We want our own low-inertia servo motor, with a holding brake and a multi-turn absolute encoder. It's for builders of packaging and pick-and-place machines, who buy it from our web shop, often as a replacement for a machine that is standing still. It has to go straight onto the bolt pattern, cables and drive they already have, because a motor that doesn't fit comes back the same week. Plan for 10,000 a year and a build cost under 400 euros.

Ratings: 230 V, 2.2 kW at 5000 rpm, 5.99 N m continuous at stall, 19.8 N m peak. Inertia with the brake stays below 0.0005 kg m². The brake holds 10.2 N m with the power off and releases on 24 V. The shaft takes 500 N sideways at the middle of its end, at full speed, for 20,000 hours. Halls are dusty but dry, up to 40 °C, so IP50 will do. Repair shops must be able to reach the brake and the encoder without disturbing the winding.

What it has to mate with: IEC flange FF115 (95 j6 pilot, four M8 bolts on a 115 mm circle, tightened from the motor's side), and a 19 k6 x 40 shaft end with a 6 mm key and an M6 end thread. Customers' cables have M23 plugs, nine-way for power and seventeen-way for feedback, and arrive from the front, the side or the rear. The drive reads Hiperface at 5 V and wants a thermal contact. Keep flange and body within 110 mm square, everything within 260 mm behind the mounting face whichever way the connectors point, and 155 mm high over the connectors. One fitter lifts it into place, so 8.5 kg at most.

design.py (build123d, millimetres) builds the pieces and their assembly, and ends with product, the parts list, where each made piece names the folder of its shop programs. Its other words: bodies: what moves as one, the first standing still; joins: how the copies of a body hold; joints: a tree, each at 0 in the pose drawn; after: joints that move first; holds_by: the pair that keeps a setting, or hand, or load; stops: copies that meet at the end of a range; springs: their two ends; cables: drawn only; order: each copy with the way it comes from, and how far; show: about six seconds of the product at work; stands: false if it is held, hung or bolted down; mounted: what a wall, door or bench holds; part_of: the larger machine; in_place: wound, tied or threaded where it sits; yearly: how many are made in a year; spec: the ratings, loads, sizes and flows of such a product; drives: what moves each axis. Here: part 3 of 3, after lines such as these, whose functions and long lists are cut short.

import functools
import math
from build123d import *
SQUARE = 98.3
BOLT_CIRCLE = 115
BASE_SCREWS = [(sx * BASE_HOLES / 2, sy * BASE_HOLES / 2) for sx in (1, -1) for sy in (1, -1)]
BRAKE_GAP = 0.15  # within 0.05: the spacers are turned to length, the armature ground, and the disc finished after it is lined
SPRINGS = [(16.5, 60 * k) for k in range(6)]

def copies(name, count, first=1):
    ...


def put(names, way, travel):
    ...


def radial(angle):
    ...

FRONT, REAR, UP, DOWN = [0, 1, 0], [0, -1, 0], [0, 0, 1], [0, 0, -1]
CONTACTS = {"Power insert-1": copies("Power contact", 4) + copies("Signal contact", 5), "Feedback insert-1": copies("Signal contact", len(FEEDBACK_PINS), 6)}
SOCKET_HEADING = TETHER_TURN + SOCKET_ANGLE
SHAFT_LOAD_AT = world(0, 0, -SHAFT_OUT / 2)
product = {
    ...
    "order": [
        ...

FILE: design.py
        # The brake is built on a mandrel with the hub's square, which centres the disc on the body within 0.05 and clocks it to the dowel before the springs clamp it.
        {"group": "brake", "steps": [
            {"put": ["Brake body-1"]}, put("Brake coil-1", FRONT, 25), put("Two-way socket-2", REAR, 10), put("Brake dowel-1", REAR, 10),
            put(copies("Brake spring", len(SPRINGS)), FRONT, 20), put("Brake armature-1", FRONT, 10),
            put(copies("Brake spacer", 3), FRONT, 15), put("@disc", FRONT, 10), put("Brake plate-1", FRONT, 10), put(copies("Brake plate screw", 3), FRONT, 25)]},
        {"group": "rear end", "steps": [{"put": ["Rear housing-1"]}, put("Rear O-ring-1", FRONT, 10), put("Wave spring washer-1", FRONT, 20), put("Bearing O-ring-1", FRONT, 15)]},
        {"group": "encoder", "steps": [{"put": ["Encoder body-1", "Encoder hub-1"]}, put("Encoder tether-1", FRONT, 10), put(copies("Tether screw", 2), FRONT, 10)]},
        # Each connector is wired on the bench: its leads are crimped, led through elbow and bush, and given their plugs.
        *[{"group": f"wired {insert}", "steps": [{"put": [insert]}, put(pins, REAR, 22)]} for insert, pins in CONTACTS.items()],
        *[{"group": name, "steps": [{"put": [f"Connector {part}-{k}" for part in ("base", "elbow", "mouth")]}, put(f"@wired {insert}", FRONT, 25), put(f"Mouth O-ring-{k}", FRONT, 20),
                                    put(f"Connector O-ring-{k}", DOWN, 5)]}
          for k, name, insert in ((1, "power connector", "Power insert-1"), (2, "feedback connector", "Feedback insert-1"))],
        # A mandrel lowers the stator into the hot housing and clocks it within a degree; the sleeves take up the rest, and the encoder stores the commutation offset.
        {"group": "wound housing", "steps": [{"put": ["Housing-1"]}, put("@stator", REAR, 160), {"put": ["Stator potting-1"], "in_place": "poured"}]},
        {"put": ["@wound housing"]}, put("@rotor", FRONT, 200), put(copies("Housing screw", 8), FRONT, 20),
        # From here the motor stands shaft down, with its key's seat held, and the brake rests on the hub until its screws draw it into its seat.
        # For service, a puller in the brake's tapped holes draws the rear bearing off, which is then renewed.
        put("@brake", REAR, 80), put(["Rear bearing inner ring-1", "Rear bearing outer ring-1"], REAR, 35), put("@rear end", REAR, 40),
        put(copies("Housing screw", 4, 9), REAR, 45), put(copies("Brake screw", 3), REAR, 45),
        put("@encoder", REAR, 30), put("Encoder screw-1", REAR, 25), put(copies("Tether foot screw", 2), REAR, 35),
        # The plugs and the earth lug drop through the deck's holes ahead of their bushes.
        put(copies("Lead bush", 2), UP, 10), put(["@power connector"], UP, 10), put(["@feedback connector"], UP, 10),
        *[{"put": [name], "path": [[0, 0, 8.2], [0, 35 * (1 if y > 0 else -1), 0]]} for name, (x, y) in zip(copies("Connector screw", 8), BASE_SCREWS * 2)],
        put("Earth washer-1", REAR, 25), put("Earth lug-1", REAR, 25), put("Earth screw-1", REAR, 30),
        put(["Phase plug-1", *copies("Two-way plug", 2)], REAR, 40), {"put": ["Encoder plug-1"], "path": [[5 * v for v in radial(SOCKET_HEADING)], [0, -25, 0]]},
        put("Cover gasket-1", REAR, 10), put("Cover-1", REAR, 15), put(copies("Cover screw", 4), REAR, 15), put("Output key-1", UP, 10),
        put("Label-1", [1, 0, 0], 5), put("Label-2", [-1, 0, 0], 5),
    ],
    "show": [
        {"move": {"brake": BRAKE_GAP}, "seconds": 0.3}, {"move": {"shaft": 1080}, "seconds": 2}, {"move": {"shaft": 810}, "seconds": 0.8}, {"move": {"brake": 0}, "seconds": 0.3},
        {"move": {"power swivel": -180, "feedback swivel": 180}, "seconds": 1.4}, {"move": {"power swivel": 0, "feedback swivel": 0}, "seconds": 1.2},
    ],
    "part_of": "servo axis of a machine",
    "stands": False, "mounted": ["Front shield-1"],  # bolted to the machine by its flange
    "spec": {"grams": 7300, "size": [SQUARE, 263, 140], "volts": 230, "watts": 2200, "ip": 50, "mates": [["Front shield-1", f"PCD {BOLT_CIRCLE}"]],
             "loads": [{"on": "Shaft-1", "newtons": 500, "way": [0, 0, -1], "at": SHAFT_LOAD_AT}, {"joint": "shaft", "newton_metres": 19.8}]},
}
